We need a tray for 3.5-inch hot-swap disks, for the front bays of our rack servers. Technicians swap disks one-handed from the aisle with the server running, so no tools for the swap. Fitting a disk to the tray with a screwdriver is fine. We'll need 200,000 a year. It's a mid-priced item: cost matters, but it mustn't feel flimsy.

It takes SFF-8301 disks up to 750 g. The bay is the 107 mm one, not the later 106. When mated, the disk's connector end sits 185 mm behind the bay's mouth. The right-hand wall has a full-height slot you can pull against, its front edge 5.1 mm behind the mouth. The front may stand 10 mm out at most. Mating takes about 53 N, but the hand shouldn't need more than 25 N, and the tray must survive that 25 N wherever it's applied. Opening has to move the disk out at least 4 mm. Releasing should take 3 to 10 N, and a 20 N shove on the release mustn't break it.

The host draws air front to rear. The disk gives off 10 W, the air may warm by 12 K, and the tray's front may cost 5 Pa. The front also closes the server's shield, so air holes can be 6 mm at most, and it must touch metal on all four sides. Trays stack directly, so add little height. Two backplane LEDs must show at the front; they sit 51.6 mm left of centre, 13.3 and 17.7 mm above the tray's underside, 0.5 to 2 mm behind the disk's end. No electronics in the tray. Plastics V-0, empty mass under 200 g.

# The design

Positions are in mm: x from the tray's centre, y backwards from the rear face of the front shield, z up from the underside. The bay's mouth is then at y = -19 and the disk's connector end at y = 166.

**What the bay and the hand ask for**

- Width: the largest disk is 101.85 wide, so a 107 bay leaves 2.6 a side for rail, light path and play.
- Force: 53 N must come from a hand that gives 25 N, so the tray needs a lever.
- Worst load: 25 N on a lever 77 long, reacting on the bay wall 6.3 outboard of its pivot, gives 25 × 77 / 6.3 = 306 N there and, with the hand's own 25 N, about 330 N on the pivot. This pushes the front onto the tray when closing and pulls it off when opening.
- Air: 10 W / (1.2 × 1,005 × 12) = 0.69 l/s.

**Decisions**

1. **A folded steel pan carries the disk.** A moulded frame with 1.5 walls and a 1.5 light pipe would use 4.5 over both sides; with 1.0 of play that is more than the 5.15 beside the widest disk. In sheet 0.61 thick, the left side with its pipe takes 2.35 and the right 1.75. The rails are 106 apart outside and have inward lips for stiffness. Dimples bring the disk's screws in to 101.9 and sink their heads below the rail's face. The screws enter the disk by 3.44, under the 3.56 allowed.

2. **The disk hangs clear of an insulating film.** A 0.25 polycarbonate film covers the floor under the disk's circuit board. The holes hold the disk 0.2 above it, so hole tolerances don't press the board onto the floor. Floor openings save mass. Those in the film are 0.15 larger all round, so no film overhangs an edge.

3. **A cam lever spans most of the front.** A plain handle would need the full 53 N. With the claws bearing at their ends, 9.3 outboard, the long lever needs 53 × 9.3 / 77 = 6.4 N before friction, and an estimated 14 N with it. A lever half as long would need about 28 N and miss the limit. Two claws reach into the bay's slot. At 60 degrees they lie inside the tray's width, while the lever's heel has pushed on the bay's face and moved the tray out about 4.8.

4. **The rails take the lever's pull.** Screwing the front only to upright brackets would load their folds: 330 N, 6 above a fold 24 wide, gives about 1,300 MPa in 0.61 sheet. So each rail runs forward as a wing beside the bezel, with a screw across it. The wing's neck is 9.6 × 0.61, and in plain tension it sees 330 / 5.86 = 56 MPa. The pivot pulls 5.5 inboard of it, so the far wing and the rear screws must keep it from bending; their share is to be worked out. Brackets and two rear screws hold the rest of the front.

5. **A separate catch holds the lever.** A hook on the button would move along the lever's pull and could not clear it sideways. A bell crank turns the button's 2.8 stroke into about 1.8 of sideways hook movement, against 1.0 of overlap. The pull line passes through the catch's pin, so pulling the lever does not turn the catch. The button's legs stop on the shield, which keeps a hard shove off the catch.

6. **Two springs set the feel.** The button spring has a rate of about 1.8 N/mm. It gives 3.6 N at rest, compressed by 2, and 8.6 N at full stroke. A torsion spring round the lever's pin pushes the lever out for the fingers with about 0.5 N at the tip.

7. **One thin stainless piece forms the shield.** Piercing the pan's front instead would leave 0.6 webs in 0.61 sheet, too narrow to punch well. A 0.38 wall has 59 hexagons, 4.1 across flats. It folds into a deck above, a land below and flanges at the sides. Leaf springs touch metal above and at both sides; the land meets the spring of the tray below.

8. **Air goes through the lever.** Four windows in it leave about 760 mm² and lead to ducts in the bezel. The speed is 0.9 m/s, whose dynamic pressure is 0.5 Pa, so the windows and hexagons should together cost one or two pascals.

9. **Light pipes bring the LEDs forward.** Two joined pipes, 1.5 × 2, run under tabs in the left rail and end beside the button. They need no wiring.

**Making 200,000 a year**

- Pan, galvanised DX51D: progressive die. One thickness, reliefs at corners, and dimples instead of machined countersinks.
- Shield, stainless 304: progressive die, with webs wider than the sheet is thick.
- Leaf springs, hard stainless 301: progressive die; hooks are closed after fitting, except the top spring's rear ones.
- Film, PC V-0: steel-rule die, adhesive-backed.
- Bezel and button, PC-ABS V-0; catch, PBT V-0; pipes, clear PC V-0: injection moulding. The bezel needs slides above, below and at both sides; the pipes need a polished mould.
- Lever, zinc: die casting, with ears drilled and reamed in line, then painted.
- Coil springs: wound from wire. Pivot pin: headed from alloy steel wire, knurled and nickel-plated.
- Bought: a 2 × 20 dowel for the catch, four 2.5 × 8 thread-forming screws, and five 6-32 disk screws.

**Building the front, then joining it to the pan**

1. Stick the film to the pan. Fit the rail and side springs and curl their hooks.
2. Thread the light pipes through the left bracket and under their tabs.
3. Slide the top spring's rear hooks into the shield's slots, swing it down and curl the front hooks.
4. Put the torsion spring and lever on the bezel and press in the pivot pin.
5. Insert button and catch from behind, then the dowel from above and the button spring.
6. Snap the shield onto the bezel. Its deck shuts the dowel in.
7. Slide this front between the wings. Drive the two side screws, then the two from behind.
8. Try the latch and pack the five disk screws.

**Check against the brief**

- Disk fit: not shown for the widest disk, which has only 0.05 between the dimples. The folds' tolerance can use that up, so it and the rails' give are to be worked out, and the dimples made shallower if need be.
- Disk of 750 g: the screws carry it into the rails; handling by the lever is to be tested.
- 107 bay: met, 106 over the rails and 106.3 with the bezel's left cheek. The springs flatten to their own thickness.
- Connector end 185 behind the mouth: met as drawn, 166 + 19 = 185.
- Front projection, 10 at most: met, 7.3 with the lever shut.
- Hand force, 25 N at most: estimated 14 N, to be tested.
- Strength at 25 N: 56 MPa of tension in the wing's neck, with its bending still to be added; the whole front and the lever's open stop are to be tested.
- Moves out 4 or more: met, about 4.8.
- Release at 3 to 10 N: met by spring force, 3.6 to 8.6 N; friction is to be tested.
- 20 N shove: the legs see about 1 MPa; the thin shield behind them is to be tested.
- One hand, no tools: met by the layout, with the button's middle 11 from the lever's tip.
- Airflow, 5 Pa at most: estimated one to two, to be tested.
- Air holes, 6 at most: met, 4.7 across corners.
- Shield contact on four sides: to be tested. The top spring stops about 13 short of the right end to leave room for the lever's ear, and the deck's 8.2 wide hook slots rely on the hooks to cover them. The 13 gap is longer than the 6 allowed for air holes: the deck needs a contact there, unless the buyer agrees to leave it open.
- Little added height: the rigid top is at 27.4, against 26.1 for the disk. The free top spring reaches 29.0.
- LEDs visible: brightness through the bends is to be tested.
- No electronics: met, the tray has none.
- V-0 plastics: met by the grades chosen. Acetal slides well on a steel pin but is not V-0, so the catch is in a V-0 grade of PBT. That may rub more on the pin, so release force and wear are to be tested with it.
- Mass under 200 g: estimated 168 g with the disk screws, to be weighed.
- Cost: not costed. The bezel's four slides are the tooling expense to watch.
- Not flimsy: the zinc lever and lipped rails are meant to help; rattle and give are to be judged on samples.

design.py (build123d, millimetres) builds the pieces and their assembly, and ends with product, the parts list, where each made piece names the folder of its shop programs. Its other words: bodies: what moves as one, the first standing still; joins: how the copies of a body hold; joints: a tree, each at 0 in the pose drawn; after: joints that move first; holds_by: the pair that keeps a setting, or hand, or load; flexible: thin and springy; stops: copies that meet at the end of a range; followers: pushed along until they touch; springs: their two ends; order: each copy with the way it comes from, and how far; show: about six seconds of the product at work; beside: lies by the product; part_of: the larger machine; carries: the load of its use; yearly: how many are made in a year; spec: the ratings, loads, sizes and flows of such a product; turn: leaves its place by turning; tools: tool points with their payload. Part 1 of 2:

FILE: design.py
"""3.5-inch hot-swap drive tray. x = 0 is the middle of the pan, y = 0 the back of the vent wall, z = 0 the underside."""
from collections import namedtuple
from math import cos, pi, radians, sin, tan

from build123d import *


# Disk, SFF-8301 3.5-inch: 101.6 x 147 x 26.1, side holes 6-32 UNC
DISK_HOLES = (28.5, 70.1, 130.1)  # from the connector end, which is flush with the rail tips
DISK_HOLE_UP, DISK_SCREW_D, DISK_SCREW_LENGTH, DISK_HOLE_D = 6.35, 3.5, 4.8, 3.7  # a screw enters the disk by 3.44, of 3.56 at most
DISK_LIFT = 0.2  # the disk hangs on its screws this far over the film, for the tolerance of its holes

# The server maker's bay is 107 wide (not its later 106); its mouth is at y = -19, and the front edge of its claw slot at y = -13.9

# Pan
PAN_T, PAN_R = 0.61, 0.5
PAN_BEND = PAN_T + PAN_R
HALF, RAIL_LENGTH = 53, 166
RAIL_H = 20
FLOOR_END, TONGUE_X, TONGUE_END = 157, (-42, -2.5), 161.5
LIP = {-1: 2.15, 1: 1.75}  # left and right; 102.1 between them
STANDOFF = {-1: 2.35, 1: 1.75}  # the screw dimples leave 101.9 for the SFF-8301 disk
RAIL_STEPS = {-1: [(RAIL_LENGTH, RAIL_H)], 1: [(139, RAIL_H), (152.5, 17), (RAIL_LENGTH, 14)]}  # each step's end and height
TIP_RISE = {-1: 10, 1: 6}  # the tips taper from below
RELIEF = 0.8  # slits where folded lips meet
BRACKET_Y, SILL_H = 1.4, 3
BRACKET_X = ((PAN_BEND - HALF, -24.8), (27.5, HALF - PAN_BEND))
CORNER_Y = BRACKET_Y + PAN_BEND + RELIEF
LIP_Y = BRACKET_Y + PAN_T + 0.15  # the rails' lips begin close behind the brackets, and prop them
PIPE_NOTCH = (-45, 3.5, 12)  # x, bottom and top, in the left bracket
# Each rail runs on beside the bezel as a wing, which bears the side spring; a screw across it leads the lever's pull into the rail
RAIL_FRONT, WING_DIMPLE = 0.3, 0.8
FIX_X, PEG_X = (-29.5, 33), (-38.5, 39)  # the screws and pegs that hold the bezel
FIX_Z, FIX_D, FIX_HOLE_D, FIX_LENGTH = 7, 2.5, 2.9, 8
PEG_Z, PEG_D, PEG_HOLE_D = 5.2, 2, 2.4
# The die leaves a flat floor in each dimple, so the countersunk heads are undercut and a little wider than that floor
FIX_HEAD_D, DISK_HEAD_D, HEAD_H = 4.8, 5.2, 0.75
TAB_Y, TAB_L, TAB_W, TAB_H = (70, 110, 150), 6, 2, 1.45  # lanced tabs over the light pipes

# Film, and the openings that it shares with the floor
FILM_X, FILM_FRONT, FILM_INSET = (-48.4, 50.3), 2.7, 1.2
FILM_T = 0.25
BORDER = 0.15  # bare steel round each opening
SLOT_W, SLOT_PITCH, SLOT_X, SLOT_TOP, ROW, ROW_WEB = 3, 6, -37, 153, 15, 3
# Each column's slots, from row to row, counted from the rear
THIRDS, HALVES, LONG, SHORT = [(0, 1), (1, 4), (4, 6)], [(0, 3), (3, 6)], [(0, 2), (2, 6)], [(0, 1), (3, 4), (5, 6)]
COLUMNS = [THIRDS, HALVES, LONG, HALVES, THIRDS, HALVES, SHORT, SHORT, THIRDS, HALVES, LONG, HALVES, THIRDS, HALVES, LONG]
WINDOW, WINDOW_FIRST, WINDOW_PITCH, WINDOW_R = (27, 17.5), (-25, 14.2), (30, 21), 1
NARROW, NARROW_FIRST, NARROW_PITCH, NARROW_R = (3, 26), (-43.2, 37.3), 43.4, 0.5
ROUND_D, ROUND_FIRST, ROUND_PITCH = 5, (2, 85.3), 44.5

# Leaf springs: thickness, half span, slope, crest radius, section pitch, sections, crest slit, edge slit, window in the middle; then the hooks'
# radius, the angle at which their legs meet the sheet, that sheet, and the sections that have one on either edge
Leaf = namedtuple("Leaf", "t half slope crest pitch sections slit nick window hook rise sheet hooked")
WALL_T, WALL_R = 0.38, 0.4
TOP_LEAF = Leaf(0.08, 7.2, 16, 13, 8.2, 11, 5, 1.2, 0, 0.36, 10, WALL_T, (range(0, 11, 2), range(1, 11, 2)))
SIDE_LEAF = Leaf(0.05, 4.5, 28, 8, 3.2, 5, 3.6, 0.5, 5.6, 0.48, 10, PAN_T, ((0, 4), (0, 4)))
RAIL_LEAF = Leaf(0.15, 8.5, 15, 20, 4.5, 1, 0, 0, 0, 0.6, 20, PAN_T, ((0,), (0,)))
SLIT_W, LEAF_TRIM, LEAF_WINDOW_R = 0.5, 0.1, 0.5
BOW_AT = {-1: (88.5, 7), 1: (104.5, 15)}  # y and z on each rail
BOW_SLOT = (1.6, 5)

# Vent wall
WALL_BEND = WALL_T + WALL_R
WALL_HALF, DECK_X = HALF - PAN_T - WING_DIMPLE, (-51.6, 52)
DECK_Z = 27.4  # over the disk's lid, at 27.16
HOOK_Y, HOOK_SLOT_DOWN = -0.9, 1.5  # the leaves' rear hooks, and the slots through which the top spring's are slid on
DECK_FRONT, DECK_TIP = HOOK_Y - 2 * TOP_LEAF.half, -16  # under the top spring's front hooks, and between them
DECK_FINGER = (38.8, 41.2)  # beside the top spring's end
DECK_CUT = [(DECK_FINGER[0], DECK_FRONT), *[(x, DECK_TIP, 0.3) for x in DECK_FINGER], (DECK_FINGER[1], -10.7, 0.5),
            (46.2, -5.2, 0.5), (DECK_X[1], -5.2, 0.3)]  # clears the claw
DECK_TAB = (3.6, 0.9)  # two tabs that lie in the bezel's notches
TOP_LEAF_X = DECK_X[0] + TOP_LEAF.pitch * TOP_LEAF.sections / 2
WING_Y, WING_FRONT = HOOK_Y - SIDE_LEAF.half, HOOK_Y - 2 * SIDE_LEAF.half
FLANGE_H, FLANGE_RELIEF = 15, 1  # side flanges, clamped between the wings and the bezel
BARB_Y, BARB_OFF, BARB, BARB_H = -7.9, 4.5, (1.6, 2.4), 0.35  # they snap over two barbs each
VENT_AF, VENT_PITCH, VENT_FIRST, VENT_COLUMNS, VENT_ROWS = 4.1, 4.7, (-23.2, 4.3), 13, 5
SEAT_D, SEAT_H = 1.2, 0.8  # spigot for the button spring

# Bezel
DRAFT = 0.6
SLOPE = tan(radians(DRAFT))
BACK, PARTING, FACE, FRONT = -WALL_T, -16.3, -19.8, -25.4  # y; the lever shuts on FACE
HEIGHT, BODY_HALF, BODY_TOP = 27.2, 51.8, 26.2  # heights
LEVER_FOOT = 1  # the lever clears the bay's floor, with all the play of its hinge
MID = (LEVER_FOOT + HEIGHT) / 2
CHAMFER_Y, CHAMFER_ANGLE = -20.8, 50
CHEEK = [(-BODY_HALF - 0.15, -11.3), (-52.8, -11.5), (-53.3, PARTING), (-52.4, FRONT)]
RAMP_X = (-30.6, -23.1)  # the slope under the lever's tip
BEVEL, BEVEL_X = 1.2, (RAMP_X[1], 28.3)  # along the top edge behind the lever
NOTCH_SECTIONS, NOTCH = (5, 7), (6.4, 0.8)  # in the top edge, before two of the top spring's sections
LOW, HIGH, INNER, SKIN = 1.9, 24.7, -21.5, FRONT + 2  # inside of the bottom, top and front walls
BAY_Y, BULKHEAD = -10.5, 1.7  # floor of the lever spring's bay
CRADLE_W, CRADLE_OFF = 8, 2  # two ribs there hold the spring's coil on the pin's axis
RECESS_W, RECESS_DEEP, RECESS_Z = 13.6, 1.2, 5.5
BOSS_D, PILOT_D, PILOT_DEEP, PEG_LENGTH, PEG_RIB = 5.4, 2.0, 8, 2.6, 3.4
FLANK, FLANK_FRONT, WING_BOSS = WALL_HALF - WALL_T, -10.9, 4.8  # recesses for flanges and hooks, and the wing screws' bosses
PLAY, BLEND, RIB_W = 0.2, 0.4, 2
# Rooms inside the bezel, from left to right
WEB, INSIDE_HALF = 1.2, 50.1
GUIDE_X, GUIDE_Z = (-46.2, -33.8), (6.8, 18.2)
LATCH_X, LATCH_Z = (GUIDE_X[1] + WEB, -22.4), (9.6, 16.1)
DUCT_X, DUCT_Y, DIVIDER_X = (LATCH_X[1] + WEB, 27), -14.6, 2
BAY_X, LUG_GAP = DUCT_X[1] + WEB, 12.6
SHELF_Z = LATCH_Z[0] - WEB
# Pockets as x0, x1, z0, z1 at the mouth and the y of the floor
REAR_POCKETS = [
    (-INSIDE_HALF, GUIDE_X[0] - WEB, LOW, MID - WING_BOSS / 2, SKIN),  # light pipes
    (-INSIDE_HALF, GUIDE_X[0] - WEB, MID + WING_BOSS / 2, HIGH, INNER),
    (-INSIDE_HALF, GUIDE_X[0] - WEB, MID + WING_BOSS / 2, 21.5, SKIN),
    (*GUIDE_X, *GUIDE_Z, INNER),  # button
    (-35, -26, *LATCH_Z, INNER),  # catch: arm, finger, hub, and the mouth for the lever's tooth
    (LATCH_X[0], -27.5, LATCH_Z[0], HIGH, INNER),
    (-30, LATCH_X[1], LATCH_Z[0], HIGH, -18.3),
    (-28.8, LATCH_X[1], *LATCH_Z, FRONT),
    (*LATCH_X, LOW, 3.9, BAY_Y),  # round the left screw's boss
    (FIX_X[0] + BOSS_D / 2, LATCH_X[1], LOW, SHELF_Z, -6.5),
    (DUCT_X[0], DIVIDER_X - WEB / 2, LOW, HIGH, DUCT_Y),  # air ducts
    (DIVIDER_X + WEB / 2, DUCT_X[1], LOW, HIGH, DUCT_Y),
]
BLENDED_POCKETS = [
    (*GUIDE_X, GUIDE_Z[1] + WEB, HIGH, INNER),  # over and under the button
    (GUIDE_X[0], PEG_X[0] - PEG_RIB / 2, LOW, GUIDE_Z[0] - WEB, SKIN),
    (PEG_X[0] + PEG_RIB / 2, GUIDE_X[1], LOW, GUIDE_Z[0] - WEB, SKIN),
    (BAY_X, 43.5, LOW, HIGH, BAY_Y + BULKHEAD),  # behind the hinge
    (45, INSIDE_HALF, LEVER_FOOT + 4.4, MID - WING_BOSS / 2, BAY_Y + BULKHEAD),
    (45, INSIDE_HALF, MID + WING_BOSS / 2, HEIGHT - 4.4, BAY_Y + BULKHEAD),
    (45, INSIDE_HALF, LOW, MID - WING_BOSS / 2, -3.6),
    (45, INSIDE_HALF, MID + WING_BOSS / 2, HIGH, -3.6),
]
FRONT_POCKETS = [(DUCT_X[0], 41.3, LOW, HIGH, DUCT_Y), (BAY_X, 41.3, LOW, HIGH, BAY_Y), (39, HALF + 2, MID - LUG_GAP / 2, MID + LUG_GAP / 2, BAY_Y)]
UNDER_POCKET = [(LATCH_X[0], -12), (LATCH_X[0], SKIN), (-29.8, SKIN), (LATCH_X[1], -17.8), (LATCH_X[1], -12)]

# Lever; its claws stand 3.5 beyond the rail, in the slot of the server's bay
PIVOT, PIN_BORE, LUG_BORE, SWING = (47.2, -14.8), 3, 3.1, 60  # the heel draws the tray out by 4.8
PIN_D, PIN_LENGTH, KNURL_D, KNURL_L = 2.95, 26, 3.1, 2.4
OVERTRAVEL, SHUT = 0.5, -0.38  # how far the lever's tip goes past the latched place, and that angle
LEVER_BACK, EAR_T, EAR_R, EAR_PLAY = FACE - OVERTRAVEL, 2.7, 4, 0.2
HEEL, SHOULDER, DISH_Y, PAD_Y = (52.3, -22), (51, LEVER_BACK), -23, -26.3
LEVER_PLAN = [(-29.3, FRONT), (-25.8, FRONT), (-22.2, DISH_Y), (25.5, DISH_Y), (29.7, PAD_Y), (47.3, PAD_Y), HEEL,
              SHOULDER, (RAMP_X[1], LEVER_BACK), (-29.2, -24.9)]
# The claw's face is hooked by 14 degrees, so that it draws the tray in and does not wedge it sideways
CLAW = [(50.8, -18.8, 1.5), (52.5, -13.2, 3), (56.5, -14.2, 0.4), (56.3, -12.2, 1), (55, PIVOT[1] + EAR_R, 1)]
GRILLE, GRILLE_AT, GRILLE_PITCH = (10.6, 18.8), (DIVIDER_X, 13.45), 12  # four air windows between the tip and the label
SPINE_X, SPINE_W, SPINE_DEEP = (-20.5, 38.5), 1.5, 5  # a rib over and under them
LABEL, LABEL_AT, LABEL_DEEP = (14, 11), (38.5, 11), 0.3
HOLLOW, HOLLOW_AT, HOLLOW_DEEP = (16, 15.2), (38.5, 12.6), 3.5  # cored from behind, seats the spring's leg
LEVER_DRAFT = 2

# Latch
BUTTON_AT, BUTTON_W, BUTTON_FACE, BUTTON_BODY, BUTTON_WALL, STROKE = (-40, 12.5), 10, -24.7, (11.6, 10.6), 1.5, 2.8
PUSHER_W = (2.2, 1.9)
CATCH_AT, CATCH_Z, CATCH_H, HUB_D, HUB_TOP = (-25.7, -9), 12.8, 5.6, 5, 24.3
CATCH_PIN_D, CATCH_PIN_LENGTH, CATCH_PIN_Z, CATCH_PIN_BORE = 2, 20, 6, 2.1
ARM_END, ARM_FRONT, FINGER_X = -43, -12.6, (-30.2, -27)
CORE_AT, CORE_D = (-29.5, -11.2), 1.8  # cores out the catch's elbow
LATCH_Y, HOOK_TIP, HOOK_FRONT, BITE = -18.3, -25.2, -21, 1  # the tooth's face is at LATCH_Y, and the hook overlaps it by BITE
TOOTH_X, TOOTH_END, TOOTH_H = (-24.9, RAMP_X[1]), -15.7, (4.8, 2.6)
SPRING_OD, SPRING_WIRE, SPRING_FITTED, SPRING_FREE, SPRING_COILS = 4, 0.5, 10, 12, 8
ARM_BACK, SPIGOT_D, SPIGOT_L = BACK - SPRING_FITTED, 2.6, 1.5

# Lever spring
WIRE, COIL_R, COIL_PITCH, COIL_TURNS, WIND_UP = 0.8, 2.3, 0.9, 11, 90
LEG_ANGLES = (28, 7)  # to the lever and to the bezel

# Light pipes
PIPE_W, PIPE_H, PIPE_Z, PIPE_DROP, PIPE_R = 1.5, 2, (13.3, 17.7), 8.2, 15
PIPE_X, NOSE_X = -HALF + PAN_T + 0.05, -49.5  # their left faces, in the rail and in the bezel
PIPE_DROP_Y, PIPE_JOG_Y = (8, 30), (4, 14)
WEB_T, WEB_L = 0.75, 1.6  # small, so that little light leaves by them
WEB_GAPS = (0.3, 0.9, 0.9)  # to the roots of the tabs: only the first is a stop

SPARE_SCREWS = [(-83, 59.5), (-76, 57), (-79.5, 48), (-66.5, 46), (-85.5, 43)]


def outline(corners):
    """A face from corners (x, y) or (x, y, radius)."""
    with BuildSketch() as face:
        Polygon(*[c[:2] for c in corners], align=None)
        for x, y, *radius in corners:
            if radius:
                fillet(face.vertices().sort_by_distance((x, y, 0))[0], radius[0])
    return face.sketch


def slab(plane, corners, amount, both=False, taper=0):
    with BuildPart() as part:
        with BuildSketch(plane):
            add(outline(corners))
        extrude(amount=amount, both=both, taper=taper)
    return part.part


def block(xs, ys, zs):
    (x0, x1), (y0, y1), (z0, z1) = sorted(xs), sorted(ys), sorted(zs)
    return Solid.make_box(x1 - x0, y1 - y0, z1 - z0, Plane((x0, y0, z0)))


def bend(start, end, toward, radius, thickness):
    """A right-angle bend round the line from start to end, filling the quadrant that toward points into."""
    axis = Vector(end) - Vector(start)
    with BuildPart() as part:
        with BuildSketch(Plane(start, x_dir=toward, z_dir=axis)):
            Circle(radius + thickness)
            Circle(radius, mode=Mode.SUBTRACT)
            Rectangle(5, 5, rotation=-45, align=Align.MIN, mode=Mode.INTERSECT)
        extrude(amount=axis.length)
    return part.part


def dimple(plane, top, height, thickness, hole=0):
    """Embosses the sheet of the part being built; plane lies on the face that it rises from."""
    cone = Solid.make_cone(top / 2 + height, top / 2, height)
    add(plane * cone)
    add(plane.offset(-thickness) * cone, mode=Mode.SUBTRACT)
    if hole:
        add(Solid.make_cylinder(hole / 2, height + 1, plane), mode=Mode.SUBTRACT)


def seat(hole):
    """The floor of a screw's dimple in the pan, and the face of the head that bears on it."""
    return hole + 2 * PAN_T


def pocket(x0, x1, z0, z1, floor, mouth, draft=DRAFT, radius=0.8, blend=0):
    """A drafted prism along y that narrows from its mouth to its floor."""
    with BuildPart() as part:
        with BuildSketch(Plane(((x0 + x1) / 2, mouth, (z0 + z1) / 2), x_dir=(1, 0, 0), z_dir=(0, floor - mouth, 0))):
            RectangleRounded(x1 - x0, z1 - z0, radius)
        extrude(amount=abs(floor - mouth), taper=draft)
        if blend:
            fillet(part.edges().group_by(Axis.Y)[-1 if floor > mouth else 0], blend)
    return part.part


def around(at, size):
    """x0, x1, z0, z1 of a rectangle."""
    return at[0] - size[0] / 2, at[0] + size[0] / 2, at[1] - size[1] / 2, at[1] + size[1] / 2


def floor_openings(inset):
    """Slots (x, y, length), rectangles (x, y, width, length, radius) and holes (x, y), each inset from the film's edge."""
    slots = [(SLOT_X + k * SLOT_PITCH, SLOT_TOP - ((a + b) * ROW - ROW_WEB) / 2, (b - a) * ROW - ROW_WEB - 2 * inset)
             for k, column in enumerate(COLUMNS) for a, b in column]
    windows = [(WINDOW_FIRST[0] + i * WINDOW_PITCH[0], WINDOW_FIRST[1] + j * WINDOW_PITCH[1], *WINDOW, WINDOW_R)
               for i in range(3) for j in range(3) if (i, j) != (1, 2)]
    narrow = [(NARROW_FIRST[0], NARROW_FIRST[1] + k * NARROW_PITCH, *NARROW, NARROW_R) for k in range(3)]
    holes = [(ROUND_FIRST[0], ROUND_FIRST[1] + k * ROUND_PITCH) for k in range(2)]
    return slots, [(x, y, w - 2 * inset, h - 2 * inset, r) for x, y, w, h, r in windows + narrow], holes


def pierced(corners, inset):
    slots, rectangles, holes = floor_openings(inset)
    with BuildSketch() as face:
        add(outline(corners))
        for x, y, length in slots:
            with Locations((x, y)):
                SlotOverall(length, SLOT_W - 2 * inset, rotation=90, mode=Mode.SUBTRACT)
        for x, y, *size in rectangles:
            with Locations((x, y)):
                RectangleRounded(*size, mode=Mode.SUBTRACT)
        with Locations(holes):
            Circle(ROUND_D / 2 - inset, mode=Mode.SUBTRACT)
    return face.sketch


def tongue(inset):
    """The floor's rear edge, from right to left."""
    left, right, root, tip = TONGUE_X[0] + inset, TONGUE_X[1] - inset, FLOOR_END - inset, TONGUE_END - inset
    return [(right, root, 1), (right, tip, 2), (left, tip, 2), (left, root, 1)]


def disk_screws(side):
    """y of the screws in a rail; only the right one has the middle hole."""
    return [RAIL_LENGTH - y for y in (DISK_HOLES if side > 0 else DISK_HOLES[::2])]


def rail_steps(side):
    """Each lip's start, end and height."""
    starts = [LIP_Y] + [end + RELIEF for end, _ in RAIL_STEPS[side]]
    return [(start, end, top) for start, (end, top) in zip(starts, RAIL_STEPS[side])]


DISK_SCREW_Z = PAN_T + FILM_T + DISK_LIFT + DISK_HOLE_UP
TAB_Z = sum(PIPE_Z) / 2
FRONT_LIPS = [(*BRACKET_X[0], RAIL_H), (BRACKET_X[0][1] + RELIEF, BRACKET_X[1][0] - RELIEF, SILL_H), (*BRACKET_X[1], RAIL_H)]
BOW_SLOTS = [way * (RAIL_LEAF.half + BOW_SLOT[0] / 2) for way in (-1, 1)]
FILM_OUTLINE = [(FILM_X[0], FILM_FRONT, 1), (FILM_X[1], FILM_FRONT, 1), (FILM_X[1], FLOOR_END - FILM_INSET, 1.5),
                *tongue(FILM_INSET), (FILM_X[0], FLOOR_END - FILM_INSET, 1.5)]


def pipe_notch():
    """x and z of its corners, from the bottom up."""
    x, low, high = PIPE_NOTCH
    return [(BRACKET_X[0][0], low), (x, low, 0.5), (x, high, 0.5), (BRACKET_X[0][0], high)]


def wing():
    """y and z of a rail's front end, from the top down: a T, whose neck lies between the side spring's rear hooks."""
    head, neck = SIDE_LEAF.pitch * SIDE_LEAF.sections / 2, RAIL_H - PAN_BEND - MID
    upper = [(HOOK_Y, neck, 0.3), (HOOK_Y, head, 0.3), (WING_FRONT, head, 0.3)]
    lower = [(y, -z, r) for y, z, r in upper[::-1]] + [(RAIL_FRONT, -neck, 0.3)]
    return [(y, MID + z, r) for y, z, r in upper + lower] + [(RAIL_FRONT, PAN_BEND, 0.3)]

def make_pan():
    edge, root, under = HALF - PAN_BEND, BRACKET_Y + PAN_BEND, RAIL_H - PAN_BEND
    with BuildPart() as pan:
        # Floor
        with BuildSketch():
            add(pierced([(-edge, root), (edge, root), (edge, FLOOR_END), *tongue(0), (-edge, FLOOR_END)], BORDER))
        extrude(amount=PAN_T)
        # Rails, with their wings, lips, screw dimples and spring slots
        for side in (-1, 1):
            add(bend((side * edge, CORNER_Y, PAN_BEND), (side * edge, FLOOR_END, PAN_BEND), (side, 0, -1), PAN_R, PAN_T))
            skyline = []
            for start, end, top in rail_steps(side):
                z = top - PAN_BEND
                skyline += [(start - RELIEF, z), (end, z)]
            add(slab(Plane.YZ.offset(side * (HALF - PAN_T / 2)),
                     [(FLOOR_END, PAN_BEND), (RAIL_LENGTH, TIP_RISE[side], 1), *skyline[::-1], *wing()], PAN_T / 2, both=True))
            for start, end, top in rail_steps(side):
                add(bend((side * edge, start, top - PAN_BEND), (side * edge, end, top - PAN_BEND), (side, 0, 1), PAN_R, PAN_T))
                add(block((side * edge, side * (HALF - LIP[side])), (start, end), (top - PAN_T, top)))
            for y in disk_screws(side):
                dimple(Plane((side * (HALF - PAN_T), y, DISK_SCREW_Z), z_dir=(-side, 0, 0)), seat(DISK_HOLE_D), STANDOFF[side] - PAN_T, PAN_T, DISK_HOLE_D)
            dimple(Plane((side * (HALF - PAN_T), WING_Y, MID), z_dir=(-side, 0, 0)), seat(FIX_HOLE_D), WING_DIMPLE, PAN_T, FIX_HOLE_D)
            with BuildSketch(Plane.YZ.offset(side * HALF)):
                with Locations([(BOW_AT[side][0] + y, BOW_AT[side][1]) for y in BOW_SLOTS]):
                    RectangleRounded(*BOW_SLOT, 0.3)
            extrude(amount=PAN_T, both=True, mode=Mode.SUBTRACT)
        # Lanced tabs that hold the light pipes
        skew, run = PAN_T * tan(pi / 8), TAB_L - TAB_H * (2 ** 0.5 - 1)
        tab = [(0, skew / 2), (0, -skew / 2), (TAB_H, -TAB_H - skew / 2), (TAB_H, -run), (TAB_H + PAN_T, -run),
               (TAB_H + PAN_T, -TAB_H + skew / 2), (PAN_T, skew / 2)]
        for y in TAB_Y:
            add(block((-HALF, -HALF + PAN_T), (y - TAB_L, y), (TAB_Z - TAB_W / 2, TAB_Z + TAB_W / 2)), mode=Mode.SUBTRACT)
            add(slab(Plane((-HALF, y, TAB_Z)), tab, TAB_W / 2, both=True))
        # Sill and the two brackets that carry the bezel
        (a, b), (c, d) = BRACKET_X
        add(bend((a, root, PAN_BEND), (d, root, PAN_BEND), (0, -1, -1), PAN_R, PAN_T))
        add(slab(Plane.XZ.offset(-BRACKET_Y), [
            (a, PAN_BEND), (d, PAN_BEND), (d, under), (c, under), (c, SILL_H - PAN_BEND),
            (b, SILL_H - PAN_BEND), (b, under), (a, under), *pipe_notch()[::-1]], -PAN_T))
        for left, right, top in FRONT_LIPS:
            add(bend((left, BRACKET_Y - PAN_R, top - PAN_BEND), (right, BRACKET_Y - PAN_R, top - PAN_BEND), (0, 1, 1), PAN_R, PAN_T))
            add(block((left, right), (0, BRACKET_Y - PAN_R), (top - PAN_T, top)))
        for x in FIX_X:
            dimple(Plane((x, BRACKET_Y, FIX_Z), z_dir=(0, -1, 0)), seat(FIX_HOLE_D), BRACKET_Y, PAN_T, FIX_HOLE_D)
        with BuildSketch(Plane.XZ.offset(-BRACKET_Y)):
            with Locations([(x, PEG_Z) for x in PEG_X]):
                Circle(PEG_HOLE_D / 2)
        extrude(amount=-PAN_T, mode=Mode.SUBTRACT)
    return pan.part


def make_film():
    with BuildPart() as film:
        with BuildSketch():
            add(pierced(FILM_OUTLINE, 0))
        extrude(amount=FILM_T)
    return film.part


def leaf_runs(leaf):
    """The straight lengths: the flank, the flat between a hook's two bends, and its leg, which ends on the sheet's far face."""
    slope, rise, flat = radians(leaf.slope), radians(leaf.rise), 1.25 * leaf.t
    leg = (leaf.hook * (cos(slope) + cos(rise)) + flat - leaf.sheet) / sin(rise)
    return (leaf.half - leaf.crest * sin(slope)) / cos(slope), flat, leg


def sections(leaf):
    """The middles of a leaf's sections."""
    return [(k - (leaf.sections - 1) / 2) * leaf.pitch for k in range(leaf.sections)]


def make_leaf(leaf, opened=()):
    """An arch across x that stands on z = 0 and hooks round the sheet below. Before fitting, the legs on the opened sides point straight down."""
    straight, flat, leg = leaf_runs(leaf)
    rise = straight * sin(radians(leaf.slope)) + leaf.crest * (1 - cos(radians(leaf.slope)))
    with BuildPart() as spring:
        with BuildSketch(Plane.XZ):
            with BuildLine():
                for way in (-1, 1):
                    ends = []
                    for out in (0, leaf.t):
                        crest = JernArc((0, rise + out), (way, 0), leaf.crest + out, -way * leaf.slope)
                        flank = PolarLine(crest @ 1, straight, direction=crest % 1)
                        knee = JernArc(flank @ 1, flank % 1, leaf.hook + out, -way * (90 - leaf.slope))
                        if way in opened:
                            tip = PolarLine(knee @ 1, flat + radians(90 + leaf.rise) * (leaf.hook + leaf.t / 2) + leg, -90)
                        else:
                            hook = JernArc(PolarLine(knee @ 1, flat, -90) @ 1, (0, -1), leaf.hook + out, -way * (90 + leaf.rise))
                            tip = PolarLine(hook @ 1, leg, direction=hook % 1)
                        ends.append(tip @ 1)
                    Line(*ends)
            make_face()
        extrude(amount=leaf.pitch * leaf.sections / 2, both=True)
        if leaf.sections > 1:
            trim, seams = leaf.half - LEAF_TRIM, [y + leaf.pitch / 2 for y in sections(leaf)[:-1]]
            for way, hooked in zip((-1, 1), leaf.hooked):
                for y in [y for k, y in enumerate(sections(leaf)) if k not in hooked]:
                    across = (y - (leaf.pitch + SLIT_W) / 2, y + (leaf.pitch + SLIT_W) / 2)
                    add(block((way * trim, way * 2 * trim), across, (-trim, rise)), mode=Mode.SUBTRACT)
                    add(block((0, way * 2 * trim), across, (-trim, 0)), mode=Mode.SUBTRACT)
            with BuildSketch():
                with Locations([(0, y) for y in seams]):
                    SlotOverall(leaf.slit, SLIT_W)
                with Locations([(way * trim, y) for y in seams for way in (-1, 1)]):
                    SlotOverall(2 * leaf.nick, SLIT_W)
                if leaf.window:
                    RectangleRounded(leaf.window, leaf.window, LEAF_WINDOW_R)
            extrude(amount=rise + 1, mode=Mode.SUBTRACT)
    return spring.part


def make_top_spring():
    return make_leaf(TOP_LEAF)


def make_side_spring():
    return make_leaf(SIDE_LEAF)


def make_rail_spring():
    return make_leaf(RAIL_LEAF)


VENTS = [(VENT_FIRST[0] + i * VENT_PITCH * cos(pi / 6), VENT_FIRST[1] + (j + i % 2 / 2) * VENT_PITCH)
         for i in range(VENT_COLUMNS) for j in range(VENT_ROWS - i % 2)]
NOSES = [(NOSE_X + PIPE_W / 2, z - PIPE_DROP) for z in PIPE_Z]
NOSE_HOLE = (PIPE_W + 3 * PLAY, PIPE_H + 3 * PLAY)
SPRING_AT = (BUTTON_AT[0], CATCH_Z)
TOP_SECTIONS = [TOP_LEAF_X + x for x in sections(TOP_LEAF)]
BARB_Z, BARB_HOLE = (MID - BARB_OFF, MID + BARB_OFF), (BARB[0] + PLAY, BARB[1] + 3 * PLAY)
FLANGE_Z = (MID - FLANGE_H / 2, MID + FLANGE_H / 2)
WAIST_Z = (FLANGE_Z[0] - FLANGE_RELIEF, FLANGE_Z[1] + FLANGE_RELIEF)  # the side springs' hooks pass here


def deck_edge():
    """Its front edge, from left to right: a tooth stands between each two of the top spring's hooks."""
    corners, tooth = [(DECK_X[0], DECK_FRONT, 0.3)], (TOP_LEAF.pitch - SLIT_W) / 2
    for k in TOP_LEAF.hooked[1]:
        half = [(tooth, DECK_FRONT), (tooth, DECK_TIP, 0.2)]
        if k in NOTCH_SECTIONS:
            half += [(DECK_TAB[0] / 2, DECK_TIP), (DECK_TAB[0] / 2, DECK_TIP - DECK_TAB[1], 0.3)]
        corners += [(TOP_SECTIONS[k] + way * x, *rest) for way in (-1, 1) for x, *rest in half[::-way]]
    return corners + DECK_CUT


def make_vent_wall():
    edge, top, (left, right), (low, high) = WALL_HALF - WALL_BEND, DECK_Z - WALL_BEND, DECK_X, WAIST_Z
    with BuildPart() as wall:
        with BuildSketch(Plane.XZ):
            add(outline([(left, WALL_BEND), (right, WALL_BEND), (right, low), (edge, low), (edge, high), (right, high),
                         (right, top), (left, top), (left, high), (-edge, high), (-edge, low), (left, low)]))
            with Locations(VENTS):
                RegularPolygon(VENT_AF / 2, 6, major_radius=False, mode=Mode.SUBTRACT)
            with Locations([(x, FIX_Z) for x in FIX_X]):
                Circle(FIX_HOLE_D / 2, mode=Mode.SUBTRACT)
            with Locations([(x, PEG_Z) for x in PEG_X]):
                Circle(PEG_HOLE_D / 2, mode=Mode.SUBTRACT)
            with Locations(NOSES):
                RectangleRounded(*NOSE_HOLE, 0.3, mode=Mode.SUBTRACT)
        extrude(amount=WALL_T)
        dimple(Plane((SPRING_AT[0], BACK, SPRING_AT[1]), z_dir=(0, -1, 0)), SEAT_D, SEAT_H, WALL_T)
        # Deck under the top spring
        add(bend((left, -WALL_BEND, top), (right, -WALL_BEND, top), (0, 1, 1), WALL_R, WALL_T))
        add(slab(Plane.XY.offset(DECK_Z), [(left, -WALL_BEND), *deck_edge(), (right, -WALL_BEND)], -WALL_T))
        for x in TOP_SECTIONS[1::2]:
            add(block((x - TOP_LEAF.pitch / 2, x + TOP_LEAF.pitch / 2), (HOOK_Y, 0), (DECK_Z - HOOK_SLOT_DOWN, DECK_Z)), mode=Mode.SUBTRACT)
        # Land under the bezel, for the top spring of the tray below or the bay's fingers
        add(bend((left, -WALL_BEND, WALL_BEND), (right, -WALL_BEND, WALL_BEND), (0, 1, -1), WALL_R, WALL_T))
        add(slab(Plane.XY, [(left, -WALL_BEND), (left, DECK_TIP, 1), (right, DECK_TIP, 1), (right, -WALL_BEND)], WALL_T))
        # Side flanges
        for side in (-1, 1):
            add(bend(*[(side * edge, -WALL_BEND, z) for z in FLANGE_Z], (side, 1, 0), WALL_R, WALL_T))
            with BuildSketch(Plane.YZ.offset(side * WALL_HALF)):
                add(outline([(-WALL_BEND, FLANGE_Z[0]), (-WALL_BEND, FLANGE_Z[1]), (WING_FRONT, FLANGE_Z[1], 0.5), (WING_FRONT, FLANGE_Z[0], 0.5)]))
                with Locations((WING_Y, MID)):
                    Circle(FIX_HOLE_D / 2, mode=Mode.SUBTRACT)
                with Locations([(BARB_Y, z) for z in BARB_Z]):
                    RectangleRounded(*BARB_HOLE, 0.2, mode=Mode.SUBTRACT)
            extrude(amount=WALL_T, dir=(-side, 0, 0))
    return wall.part


def ear_room():
    """The room in which an ear of the lever swings; its slanted wall stops the ear's back at SWING."""
    x, y = PIVOT
    stop = [Vector(x, y) + Vector(along, EAR_R).rotate(Axis.Z, SWING) for along in (2.2, 8.8)]
    left = x - EAR_R - 0.5
    return [(left, FACE - 1), (HALF + 1, FACE - 1), (HALF + 1, stop[1].Y), (stop[1].X, stop[1].Y), (stop[0].X, stop[0].Y), (left, y + 1.8)]


def flank_core(side):
    """What a slide takes out of the bezel's side: the recess for flange and hooks, less its barbs, and the screw's pilot hole."""
    plan = [(FLANK - WALL_R, BACK), (FLANK, BACK - WALL_R), (FLANK, FLANK_FRONT), (HALF, FLANK_FRONT), (HALF, BACK)]
    front, back = BARB_Y - BARB[0] / 2, BARB_Y + BARB[0] / 2
    barb = [(FLANK, front), (FLANK + BARB_H, front), (FLANK + BARB_H, front + 0.4), (FLANK, back)]
    with BuildPart() as core:
        add(slab(Plane.XY.offset(MID), [(side * x, y) for x, y in plan], MID - WAIST_Z[0], both=True))
        for z in BARB_Z:
            add(slab(Plane.XY.offset(z), [(side * x, y) for x, y in barb], BARB[1] / 2, both=True), mode=Mode.SUBTRACT)
        add(Solid.make_cylinder(PILOT_D / 2, PILOT_DEEP, Plane((side * FLANK, WING_Y, MID), z_dir=(-side, 0, 0))))
        if side < 0:  # cores out the bar between that hole and the front wall
            start = WING_Y - FIX_D - 0.5
            with BuildSketch(Plane.YZ.offset(-HALF - 1)):
                with Locations(((start + SKIN) / 2, MID)):
                    RectangleRounded(start - SKIN, WING_BOSS - 2 * WEB, 0.8)
            extrude(amount=HALF + 1 + GUIDE_X[0] - WEB, taper=DRAFT)
    return core.part


def bezel_cores():
    """What the mould takes out of the bezel from behind, from the front, from above and from below."""
    rear = [pocket(*p, BACK) for p in REAR_POCKETS] + [pocket(*p, BACK, blend=BLEND) for p in BLENDED_POCKETS]
    rear += [pocket(*around(at, NOSE_HOLE), FRONT, SKIN, 4, 0.5) for at in NOSES]  # funnels for the pipes
    rear += [pocket(*around((TOP_SECTIONS[k], HEIGHT + 0.2), (NOTCH[0], 2)), PARTING - NOTCH[1], PARTING, radius=0.3) for k in NOTCH_SECTIONS]
    front = [pocket(*p, FACE - 0.5) for p in FRONT_POCKETS]
    coil = Solid.make_cylinder(COIL_R + WIRE / 2 + PLAY, HEIGHT, Plane((*PIVOT, 0)))
    front[-1] -= [pocket(*around((PIVOT[0], MID + z), (CRADLE_W, WEB)), PIVOT[1], BAY_Y, radius=0.3) - coil for z in (-CRADLE_OFF, CRADLE_OFF)]
    front += [pocket(*around(BUTTON_AT, (BUTTON_W + 2.5 * PLAY,) * 2), INNER, FRONT),
              pocket(BUTTON_AT[0] - RECESS_W / 2, BUTTON_AT[0] + RECESS_W / 2, RECESS_Z, HEIGHT + 1, FRONT + RECESS_DEEP, FRONT, 45, 2)]
    above = [slab(Plane.XY.offset(HEIGHT - EAR_T - EAR_PLAY), ear_room(), 2 * EAR_T),
             Solid.make_cylinder(LUG_BORE / 2, HEIGHT, Plane((*PIVOT, MID))),
             Solid.make_cylinder(CATCH_PIN_BORE / 2, HEIGHT, Plane((*CATCH_AT, CATCH_PIN_Z)))]
    below = [slab(Plane.XY.offset(LEVER_FOOT + EAR_T + EAR_PLAY), ear_room(), -2 * EAR_T),
             Solid.make_cylinder(LUG_BORE / 2, HEIGHT, Plane((*PIVOT, MID), z_dir=(0, 0, -1))),
             slab(Plane.XY.offset(-1), UNDER_POCKET, SHELF_Z + 1, taper=DRAFT)]
    return rear, front, above, below


def nose(parting, front, foot):
    """The side view of bezel and lever in front of their parting line, from the top round to the bottom."""
    return [(parting, HEIGHT), (CHAMFER_Y, HEIGHT - (parting - CHAMFER_Y) * SLOPE),
            (front, HEIGHT - (CHAMFER_Y - front) * tan(radians(CHAMFER_ANGLE))), (front, foot + (parting - front) * SLOPE), (parting, foot)]


def make_bezel():
    lean = (BACK - PARTING) * SLOPE
    rear, front, above, below = bezel_cores()
    with BuildPart() as bezel:
        with BuildSketch():
            with BuildLine():
                Polyline((BODY_HALF + lean, PARTING), (BODY_HALF, BACK), (-BODY_HALF, BACK), *CHEEK,
                         (RAMP_X[0], FRONT), (RAMP_X[1], FACE), (PIVOT[0], FACE))
                TangentArc((PIVOT[0], FACE), (BODY_HALF + lean, PARTING), tangent=(1, 0))
            make_face()
        extrude(amount=HEIGHT)
        # Behind its parting line it steps in for the deck and the land
        body = [(PARTING, WALL_T), (BACK - WALL_R, WALL_T + lean), (BACK, WALL_BEND + lean), (BACK, BODY_TOP - lean), (PARTING, BODY_TOP)]
        add(slab(Plane.YZ, body + nose(PARTING, FRONT, 0), HALF + 1, both=True), mode=Mode.INTERSECT)
        add(rear + front, mode=Mode.SUBTRACT)
        add(slab(Plane.YZ.offset(BEVEL_X[0]), [(FACE, HEIGHT - BEVEL), (FACE + BEVEL, HEIGHT), (FACE, HEIGHT)], BEVEL_X[1] - BEVEL_X[0]), mode=Mode.SUBTRACT)
        # Ribs that bear the deck between the top spring's hooks and under its finger
        for x in [*TOP_SECTIONS[1::2], sum(DECK_FINGER) / 2]:
            add(block((x - RIB_W / 2, x + RIB_W / 2), (PARTING, PARTING + 2.5), (BODY_TOP - 1, DECK_Z - WALL_T)))
        # Right screw boss and peg rib, and both pegs
        floor = BAY_Y + BULKHEAD
        with BuildSketch(Plane.XZ.offset(-floor)):
            with Locations((FIX_X[1], FIX_Z)):
                Circle(BOSS_D / 2)
        extrude(amount=floor - BACK, taper=DRAFT)
        add(pocket(PEG_X[1] - PEG_RIB / 2, PEG_X[1] + PEG_RIB / 2, LOW - 0.9, PEG_Z + PEG_RIB / 2, BACK, floor))
        with BuildSketch(Plane.XZ.offset(-BACK)):
            with Locations([(x, PEG_Z) for x in PEG_X]):
                Circle(PEG_D / 2)
        extrude(amount=-PEG_LENGTH)
        chamfer(bezel.edges().group_by(Axis.Y)[-1], 0.3)
        with Locations([Plane((x, BACK, FIX_Z), z_dir=(0, 1, 0)) for x in FIX_X]):
            Hole(PILOT_D / 2, PILOT_DEEP)
        add([*above, *below, flank_core(-1), flank_core(1)], mode=Mode.SUBTRACT)
    return bezel.part


GRILLE_X = [GRILLE_AT[0] + (k - 1.5) * GRILLE_PITCH for k in range(4)]
EAR_BACK = PIVOT[1] + EAR_R
EAR_LEAN = (EAR_BACK - LEVER_BACK) * SLOPE


def lever_cores():
    """The air windows, the hollow behind the label, and the gap between the ears."""
    windows = [pocket(*around((x, GRILLE_AT[1]), GRILLE), LEVER_BACK + 1, DISH_Y, LEVER_DRAFT, 1) for x in GRILLE_X]
    hollow = pocket(*around(HOLLOW_AT, HOLLOW), LEVER_BACK - HOLLOW_DEEP, LEVER_BACK, LEVER_DRAFT, 1, BLEND)
    ear = EAR_T - 2 * EAR_LEAN
    return windows, hollow, pocket(PIVOT[0] - 2 * EAR_R, HALF + 2 * EAR_R, LEVER_FOOT + ear, HEIGHT - ear, LEVER_BACK, EAR_BACK, 2 * DRAFT)

def make_lever(bored=True):
    x, y = PIVOT
    windows, hollow, gap = lever_cores()
    with BuildPart() as lever:
        add(slab(Plane.XY, LEVER_PLAN, HEIGHT))
        # Ears with their claws, top and bottom
        add(slab(Plane.XY, [(x - EAR_R - 0.1, LEVER_BACK), SHOULDER, *CLAW, (x - EAR_R + 0.05, EAR_BACK, EAR_R - 0.1)], HEIGHT))
        add(gap, mode=Mode.SUBTRACT)
        add(slab(Plane.YZ, [(EAR_BACK, LEVER_FOOT + EAR_LEAN), (EAR_BACK, HEIGHT - EAR_LEAN), *nose(LEVER_BACK, PAD_Y, LEVER_FOOT)], HALF + 5, both=True),
            mode=Mode.INTERSECT)
        # Ribs along the air windows, which run on behind the label
        for way in (-1, 1):
            z = GRILLE_AT[1] + way * (GRILLE[1] + SPINE_W) / 2
            add(pocket(*SPINE_X, z - SPINE_W / 2, z + SPINE_W / 2, LEVER_BACK + SPINE_DEEP, LEVER_BACK, LEVER_DRAFT / 2, 0.5))
        fillet([edge for face in lever.faces() for root in face.inner_wires() for edge in root.edges()], BLEND)
        add([*windows, hollow, pocket(*around(LABEL_AT, LABEL), PAD_Y + LABEL_DEEP, PAD_Y, 20, 1)], mode=Mode.SUBTRACT)
        # Tooth, with a lead-in that pushes the catch aside; it tapers to find the bezel's mouth
        (left, right), barb, root = TOOTH_X, HOOK_TIP - BITE, DISH_Y + 1
        plan = [(left, root), (right, root), (right - 0.2, TOOTH_END), (left + 0.2, TOOTH_END), (barb, LATCH_Y + 0.4), (barb, LATCH_Y), (left, LATCH_Y)]
        side = [(root, -TOOTH_H[0] / 2), (TOOTH_END, -TOOTH_H[1] / 2), (TOOTH_END, TOOTH_H[1] / 2), (root, TOOTH_H[0] / 2)]
        add(slab(Plane.XY, plan, HEIGHT) & slab(Plane.YZ, [(v, CATCH_Z + z) for v, z in side], HALF, both=True))
        if bored:
            with Locations((x, y, HEIGHT)):
                Hole(PIN_BORE / 2)
    return lever.part


def make_button():
    """Its face looks toward -y; the shoulder, y = 0, is the front stop and the two legs are the rear one."""
    (w, h), face = BUTTON_BODY, BUTTON_FACE - INNER
    legs, inside = BACK - STROKE - INNER, BUTTON_W - 2 * BUTTON_WALL
    with BuildPart() as button:
        add(pocket(*around((0, 0), (BUTTON_W, BUTTON_W)), face, 0))
        chamfer(button.edges().group_by(Axis.Y)[0], 0.4)
        add(pocket(*around((0, 0), BUTTON_BODY), legs, 0))
        add(pocket(*around((0, 0), (w + 2, h - 2 * BUTTON_WALL + 0.4)), BUTTON_WALL, legs, blend=BLEND), mode=Mode.SUBTRACT)
        add(pocket(*around((0, 0), (inside, inside)), face + BUTTON_WALL, BUTTON_WALL + 0.5, blend=BLEND), mode=Mode.SUBTRACT)
        # Web that pushes the catch
        tip, root, end = ARM_FRONT - INNER, PUSHER_W[0] / 2, PUSHER_W[1] / 2
        add(slab(Plane.XY, [(-root, face + 1), (root, face + 1), (end, tip, 0.5), (-end, tip, 0.5)], h / 2 - 1, both=True))
    return button.part


def make_catch():
    """A bell crank about z: the button pushes its arm, and its hook leaves the lever's tooth."""
    (x, y), (left, right), hook = CATCH_AT, FINGER_X, LATCH_Y - PLAY / 2
    plan = [(ARM_END, ARM_FRONT, 0.5), (left, ARM_FRONT, 1), (left, HOOK_FRONT, 0.5), (HOOK_TIP - BITE - 0.1, HOOK_FRONT), (HOOK_TIP, hook - 1),
            (HOOK_TIP, hook), (right, hook, 0.7), (right, y - 4, 2), (x + 1, y), (x, y + 1.5), (left - 4, ARM_BACK, 5), (ARM_END, ARM_BACK, 0.5)]
    with BuildPart() as catch:
        add(slab(Plane.XY, [(c[0] - x, c[1] - y, *c[2:]) for c in plan], CATCH_H / 2, both=True))
        for height in (HUB_TOP - CATCH_Z, -CATCH_H / 2):
            with BuildSketch():
                Circle(HUB_D / 2)
            extrude(amount=height, taper=DRAFT)
        with BuildSketch(Plane.XZ.offset(y - ARM_BACK)):
            with Locations((SPRING_AT[0] - x, 0)):
                Circle(SPIGOT_D / 2)
        extrude(amount=-SPIGOT_L, taper=10)
        Hole((CATCH_PIN_D + PLAY) / 2)
        with Locations((CORE_AT[0] - x, CORE_AT[1] - y)):
            Hole(CORE_D / 2)
    return catch.part


def pipe_plan(left, right):
    """The top view of a band that follows the pipes, from left to right of their left face."""
    line = [(NOSE_X, FRONT + PLAY), (NOSE_X, PIPE_JOG_Y[0], PIPE_R), (PIPE_X, PIPE_JOG_Y[1], PIPE_R), (PIPE_X, RAIL_LENGTH)]
    return [(x + right, *rest) for x, *rest in line] + [(x + left, *rest) for x, *rest in line[::-1]]


def make_light_pipes():
    with BuildPart() as pipes:
        for z in PIPE_Z:
            line = [(FRONT, z - PIPE_DROP), (PIPE_DROP_Y[0], z - PIPE_DROP, PIPE_R), (PIPE_DROP_Y[1], z, PIPE_R), (RAIL_LENGTH, z)]
            band = [(y, z + way * PIPE_H / 2, *r) for way in (-1, 1) for y, z, *r in line[::-way]]
            add(slab(Plane.YZ.offset(-HALF), band, 2 * (NOSE_X + HALF)))
        add(slab(Plane.XY, pipe_plan(0, PIPE_W), RAIL_H), mode=Mode.INTERSECT)
        # Webs: three under the rail's tabs, and one that stops on the vent wall
        for y, gap in zip(TAB_Y, WEB_GAPS):
            stop = y - PAN_T - gap
            add(slab(Plane((PIPE_X, stop, PIPE_Z[0])), [(0, 0), (0, -WEB_L), (WEB_T, -WEB_L), (WEB_T, -WEB_T)], PIPE_Z[1] - PIPE_Z[0]))
        add(block((NOSE_X, NOSE_X + WEB_T), (PLAY, PLAY + 1), [z for _, z in NOSES]))
    return pipes.part


def make_button_spring():
    with BuildPart() as spring:
        with BuildSketch():
            Circle(SPRING_OD / 2)
            Circle(SPRING_OD / 2 - SPRING_WIRE, mode=Mode.SUBTRACT)
        extrude(amount=SPRING_FITTED)
    return spring.part


WRAP = 360 * COIL_TURNS + 180 - sum(LEG_ANGLES)
LEGS = [(gap - (COIL_R + WIRE / 2) * cos(radians(angle))) / sin(radians(angle))
        for gap, angle in zip((PIVOT[1] - LEVER_BACK + HOLLOW_DEEP, BAY_Y - PIVOT[1]), LEG_ANGLES)]


def lever_spring_path():
    """The lever's leg, the coil round z, and the bezel's leg."""
    height = COIL_PITCH * WRAP / 360
    coil = Edge.make_helix(COIL_PITCH, height, COIL_R, center=(0, 0, -height / 2)).rotate(Axis.Z, LEG_ANGLES[0] - 90)
    first, last = Vector(LEGS[0], 0).rotate(Axis.Z, LEG_ANGLES[0]), Vector(-LEGS[1], 0).rotate(Axis.Z, -LEG_ANGLES[1])
    return [Edge.make_line(coil @ 0 - first, coil @ 0), coil, Edge.make_line(coil @ 1, coil @ 1 + last)]


def make_lever_spring():
    path = lever_spring_path()
    with BuildPart() as spring:
        with BuildSketch(Plane(path[0] @ 0, z_dir=path[0] % 0)):
            Circle(WIRE / 2)
        sweep(path=Wire(path))
    return spring.part


def make_screw(d, length, head, hole):
    """Undercut countersunk head with a cross recess: it bears on z = 0, the dimple's floor, and its cone centres it."""
    with BuildPart() as screw:
        with BuildSketch(Plane.XZ):
            Polygon((0, HEAD_H), (0, HEAD_H - length), (d / 2 - 0.4, HEAD_H - length), (d / 2, HEAD_H - length + 0.4), (d / 2, 0), (seat(hole) / 2, 0),
                    (head / 2, (head - seat(hole)) / 2), (head / 2, HEAD_H), align=None)
        revolve()
        for plane in (Plane.XZ, Plane.YZ):
            add(slab(plane, [(-1.2, HEAD_H), (-0.4, HEAD_H - 1.5), (0.4, HEAD_H - 1.5), (1.2, HEAD_H)], 0.3, both=True), mode=Mode.SUBTRACT)
    return screw.part


PIN_PROFILE = [(0, 0), (PIN_D / 2 - 0.4, 0), (PIN_D / 2, 0.9), (PIN_D / 2, PIN_LENGTH - KNURL_L - 0.2),
               (KNURL_D / 2, PIN_LENGTH - KNURL_L), (KNURL_D / 2, PIN_LENGTH), (0, PIN_LENGTH)]


def make_pivot_pin():
    with BuildPart() as pin:
        with BuildSketch(Plane.XZ):
            add(outline(PIN_PROFILE))
        revolve()
    return pin.part


def make_catch_pin():
    with BuildPart() as pin:
        Cylinder(CATCH_PIN_D / 2, CATCH_PIN_LENGTH, align=(Align.CENTER, Align.CENTER, Align.MIN))
        chamfer(pin.edges().filter_by(GeomType.CIRCLE), CATCH_PIN_D / 10)
    return pin.part


def on_side(side, x, y, z):
    return Location(Plane((side * x, y, z), x_dir=(0, side, 0), z_dir=(side, 0, 0)))


if __name__ == "__main__":
    side_spring, rail_spring = make_side_spring(), make_rail_spring()
    bezel_screw = make_screw(FIX_D, FIX_LENGTH, FIX_HEAD_D, FIX_HOLE_D)
    disk_screw = make_screw(DISK_SCREW_D, DISK_SCREW_LENGTH, DISK_HEAD_D, DISK_HOLE_D)
    fixings = [Location((x, PAN_T, FIX_Z), (-90, 0, 0)) for x in FIX_X] + [on_side(side, HALF - WING_DIMPLE, WING_Y, MID) for side in (-1, 1)]
    assembly = Compound(children=[
        Location() * make_pan(),  # Pan-1
        Location((0, 0, PAN_T)) * make_film(),  # Film-1
        *[on_side(side, HALF, *BOW_AT[side]) * rail_spring for side in (-1, 1)],  # Rail spring
        Location() * make_light_pipes(),  # Light pipes-1
        Location() * make_vent_wall(),  # Vent wall-1
        Location((TOP_LEAF_X, HOOK_Y - TOP_LEAF.half, DECK_Z), (0, 0, 90)) * make_top_spring(),  # Top spring-1
        *[on_side(side, HALF, WING_Y, MID) * side_spring for side in (-1, 1)],  # Side spring
        Location() * make_bezel(),  # Bezel-1
        *[place * bezel_screw for place in fixings],  # Bezel screw
        Location() * make_lever(),  # Lever-1
        Location((*PIVOT, HEIGHT - PIN_LENGTH)) * make_pivot_pin(),  # Pivot pin-1
        Location((*PIVOT, MID)) * make_lever_spring(),  # Lever spring-1
        Location((BUTTON_AT[0], INNER, BUTTON_AT[1])) * make_button(),  # Button-1
        Location((*CATCH_AT, CATCH_Z)) * make_catch(),  # Catch-1
        Location((*CATCH_AT, CATCH_PIN_Z)) * make_catch_pin(),  # Catch pin-1
        Location((SPRING_AT[0], BACK, SPRING_AT[1]), (90, 0, 0)) * make_button_spring(),  # Button spring-1
        *[Location((x, y, HEAD_H), (180, 0, 0)) * disk_screw for x, y in SPARE_SCREWS],  # Disk screw
    ])

LEG_TIPS = [list(Vector(*PIVOT, MID) + tip) for tip in (lever_spring_path()[0] @ 0, lever_spring_path()[2] @ 1)]
SPRING_STRIP = {"material": "stainless spring steel 301", "finish": "stainless steel", "flexible": True, "set": True}

product = {
    "name": "3.5-inch hot-swap drive tray",
    "yearly": 200000,
    "part_of": "rack server",
    "pieces": {
        "Pan": {"folder": "pan", "material": "galvanised steel DX51D", "finish": "zinc steel"},
        "Film": {"folder": "film", "material": "PC V0", "finish": "#39464b plastic"},
        "Rail spring": {"folder": "rail_spring", **SPRING_STRIP},
        "Top spring": {"folder": "top_spring", **SPRING_STRIP},
        "Side spring": {"folder": "side_spring", **SPRING_STRIP},
        "Vent wall": {"folder": "vent_wall", "material": "stainless steel 304", "finish": "stainless steel"},
        "Light pipes": {"folder": "light_pipes", "material": "PC V0", "finish": "clear"},
        "Bezel": {"folder": "bezel", "material": "PC-ABS V0", "finish": "#343e44 plastic"},
        "Lever": {"folder": "lever", "material": "zinc", "finish": "#5d5b62 paint"},
        "Button": {"folder": "button", "material": "PC-ABS V0", "finish": "#343e44 plastic"},
        "Catch": {"folder": "catch", "material": "PBT V0", "finish": "black plastic"},
        "Lever spring": {"folder": "lever_spring", "material": "stainless spring steel 301", "finish": "stainless steel", "flexible": True},
        "Button spring": {"folder": "button_spring", "material": "spring steel", "finish": "steel"},
        "Pivot pin": {"folder": "pivot_pin", "material": "alloy steel 42CrMo4", "finish": "nickel"},
        "Catch pin": {"bought": f"ISO2338 {CATCH_PIN_D}x{CATCH_PIN_LENGTH}"},
        "Bezel screw": {"bought": "countersunk thread-forming screw for plastics 2.5 x 8, cross recess", "material": "steel", "finish": "zinc steel",
                        "threads": [{"male": True, "d": FIX_D, "pitch": -1.1, "from": [0, 0, 0], "to": [0, 0, HEAD_H - FIX_LENGTH]}]},
        "Disk screw": {"bought": "disk screw 6-32 UNC x 3/16, small undercut countersunk head, cross recess", "material": "steel", "finish": "blackened steel",
                       "threads": [{"male": True, "d": DISK_SCREW_D, "pitch": 25.4 / 32, "from": [0, 0, 0], "to": [0, 0, HEAD_H - DISK_SCREW_LENGTH]}]},
    },
    "bodies": {"frame": ["Pan-1"], "lever": ["Lever-1", "Pivot pin-1"], "button": ["Button-1"], "catch": ["Catch-1"]},
    "joins": [["Film-1", "Pan-1", "glue"], ["Pivot pin-1", "Lever-1", "press"], ["Vent wall-1", "Bezel-1", "snap"]],
    "joints": [
        {"name": "button", "type": "slide", "on": "frame", "moves": "button", "at": [BUTTON_AT[0], INNER, BUTTON_AT[1]], "axis": [0, 1, 0], "range": [0, STROKE]},
        # The catch has no stop of its own: the button limits it both ways
        {"name": "catch", "type": "hinge", "on": "frame", "moves": "catch", "at": [*CATCH_AT, CATCH_Z], "axis": [0, 0, -1], "range": [0, 12]},
        # Only opening needs the button
        {"name": "lever", "type": "hinge", "on": "frame", "moves": "lever", "at": [*PIVOT, MID], "axis": [0, 0, 1], "range": [SHUT, SWING],
         "after": {"button": STROKE}, "holds_by": ["Catch-1", "Lever-1"]},
    ],
    "followers": [{"joint": "catch", "between": ["Catch-1", "Button-1", "Lever-1"], "toward": -1}],
    "stops": [{"joint": "button", "at": 0, "between": ["Button-1", "Bezel-1"]}, {"joint": "button", "at": STROKE, "between": ["Button-1", "Vent wall-1"]},
              {"joint": "lever", "at": SHUT, "between": ["Lever-1", "Bezel-1"]}, {"joint": "lever", "at": SWING, "between": ["Lever-1", "Bezel-1"]}],
    "springs": [{"copy": "Button spring-1", "from": ["frame", [SPRING_AT[0], BACK, SPRING_AT[1]]], "to": ["catch", [SPRING_AT[0], ARM_BACK, SPRING_AT[1]]]},
                {"copy": "Lever spring-1", "from": ["lever", LEG_TIPS[0]], "to": ["frame", LEG_TIPS[1]]}],
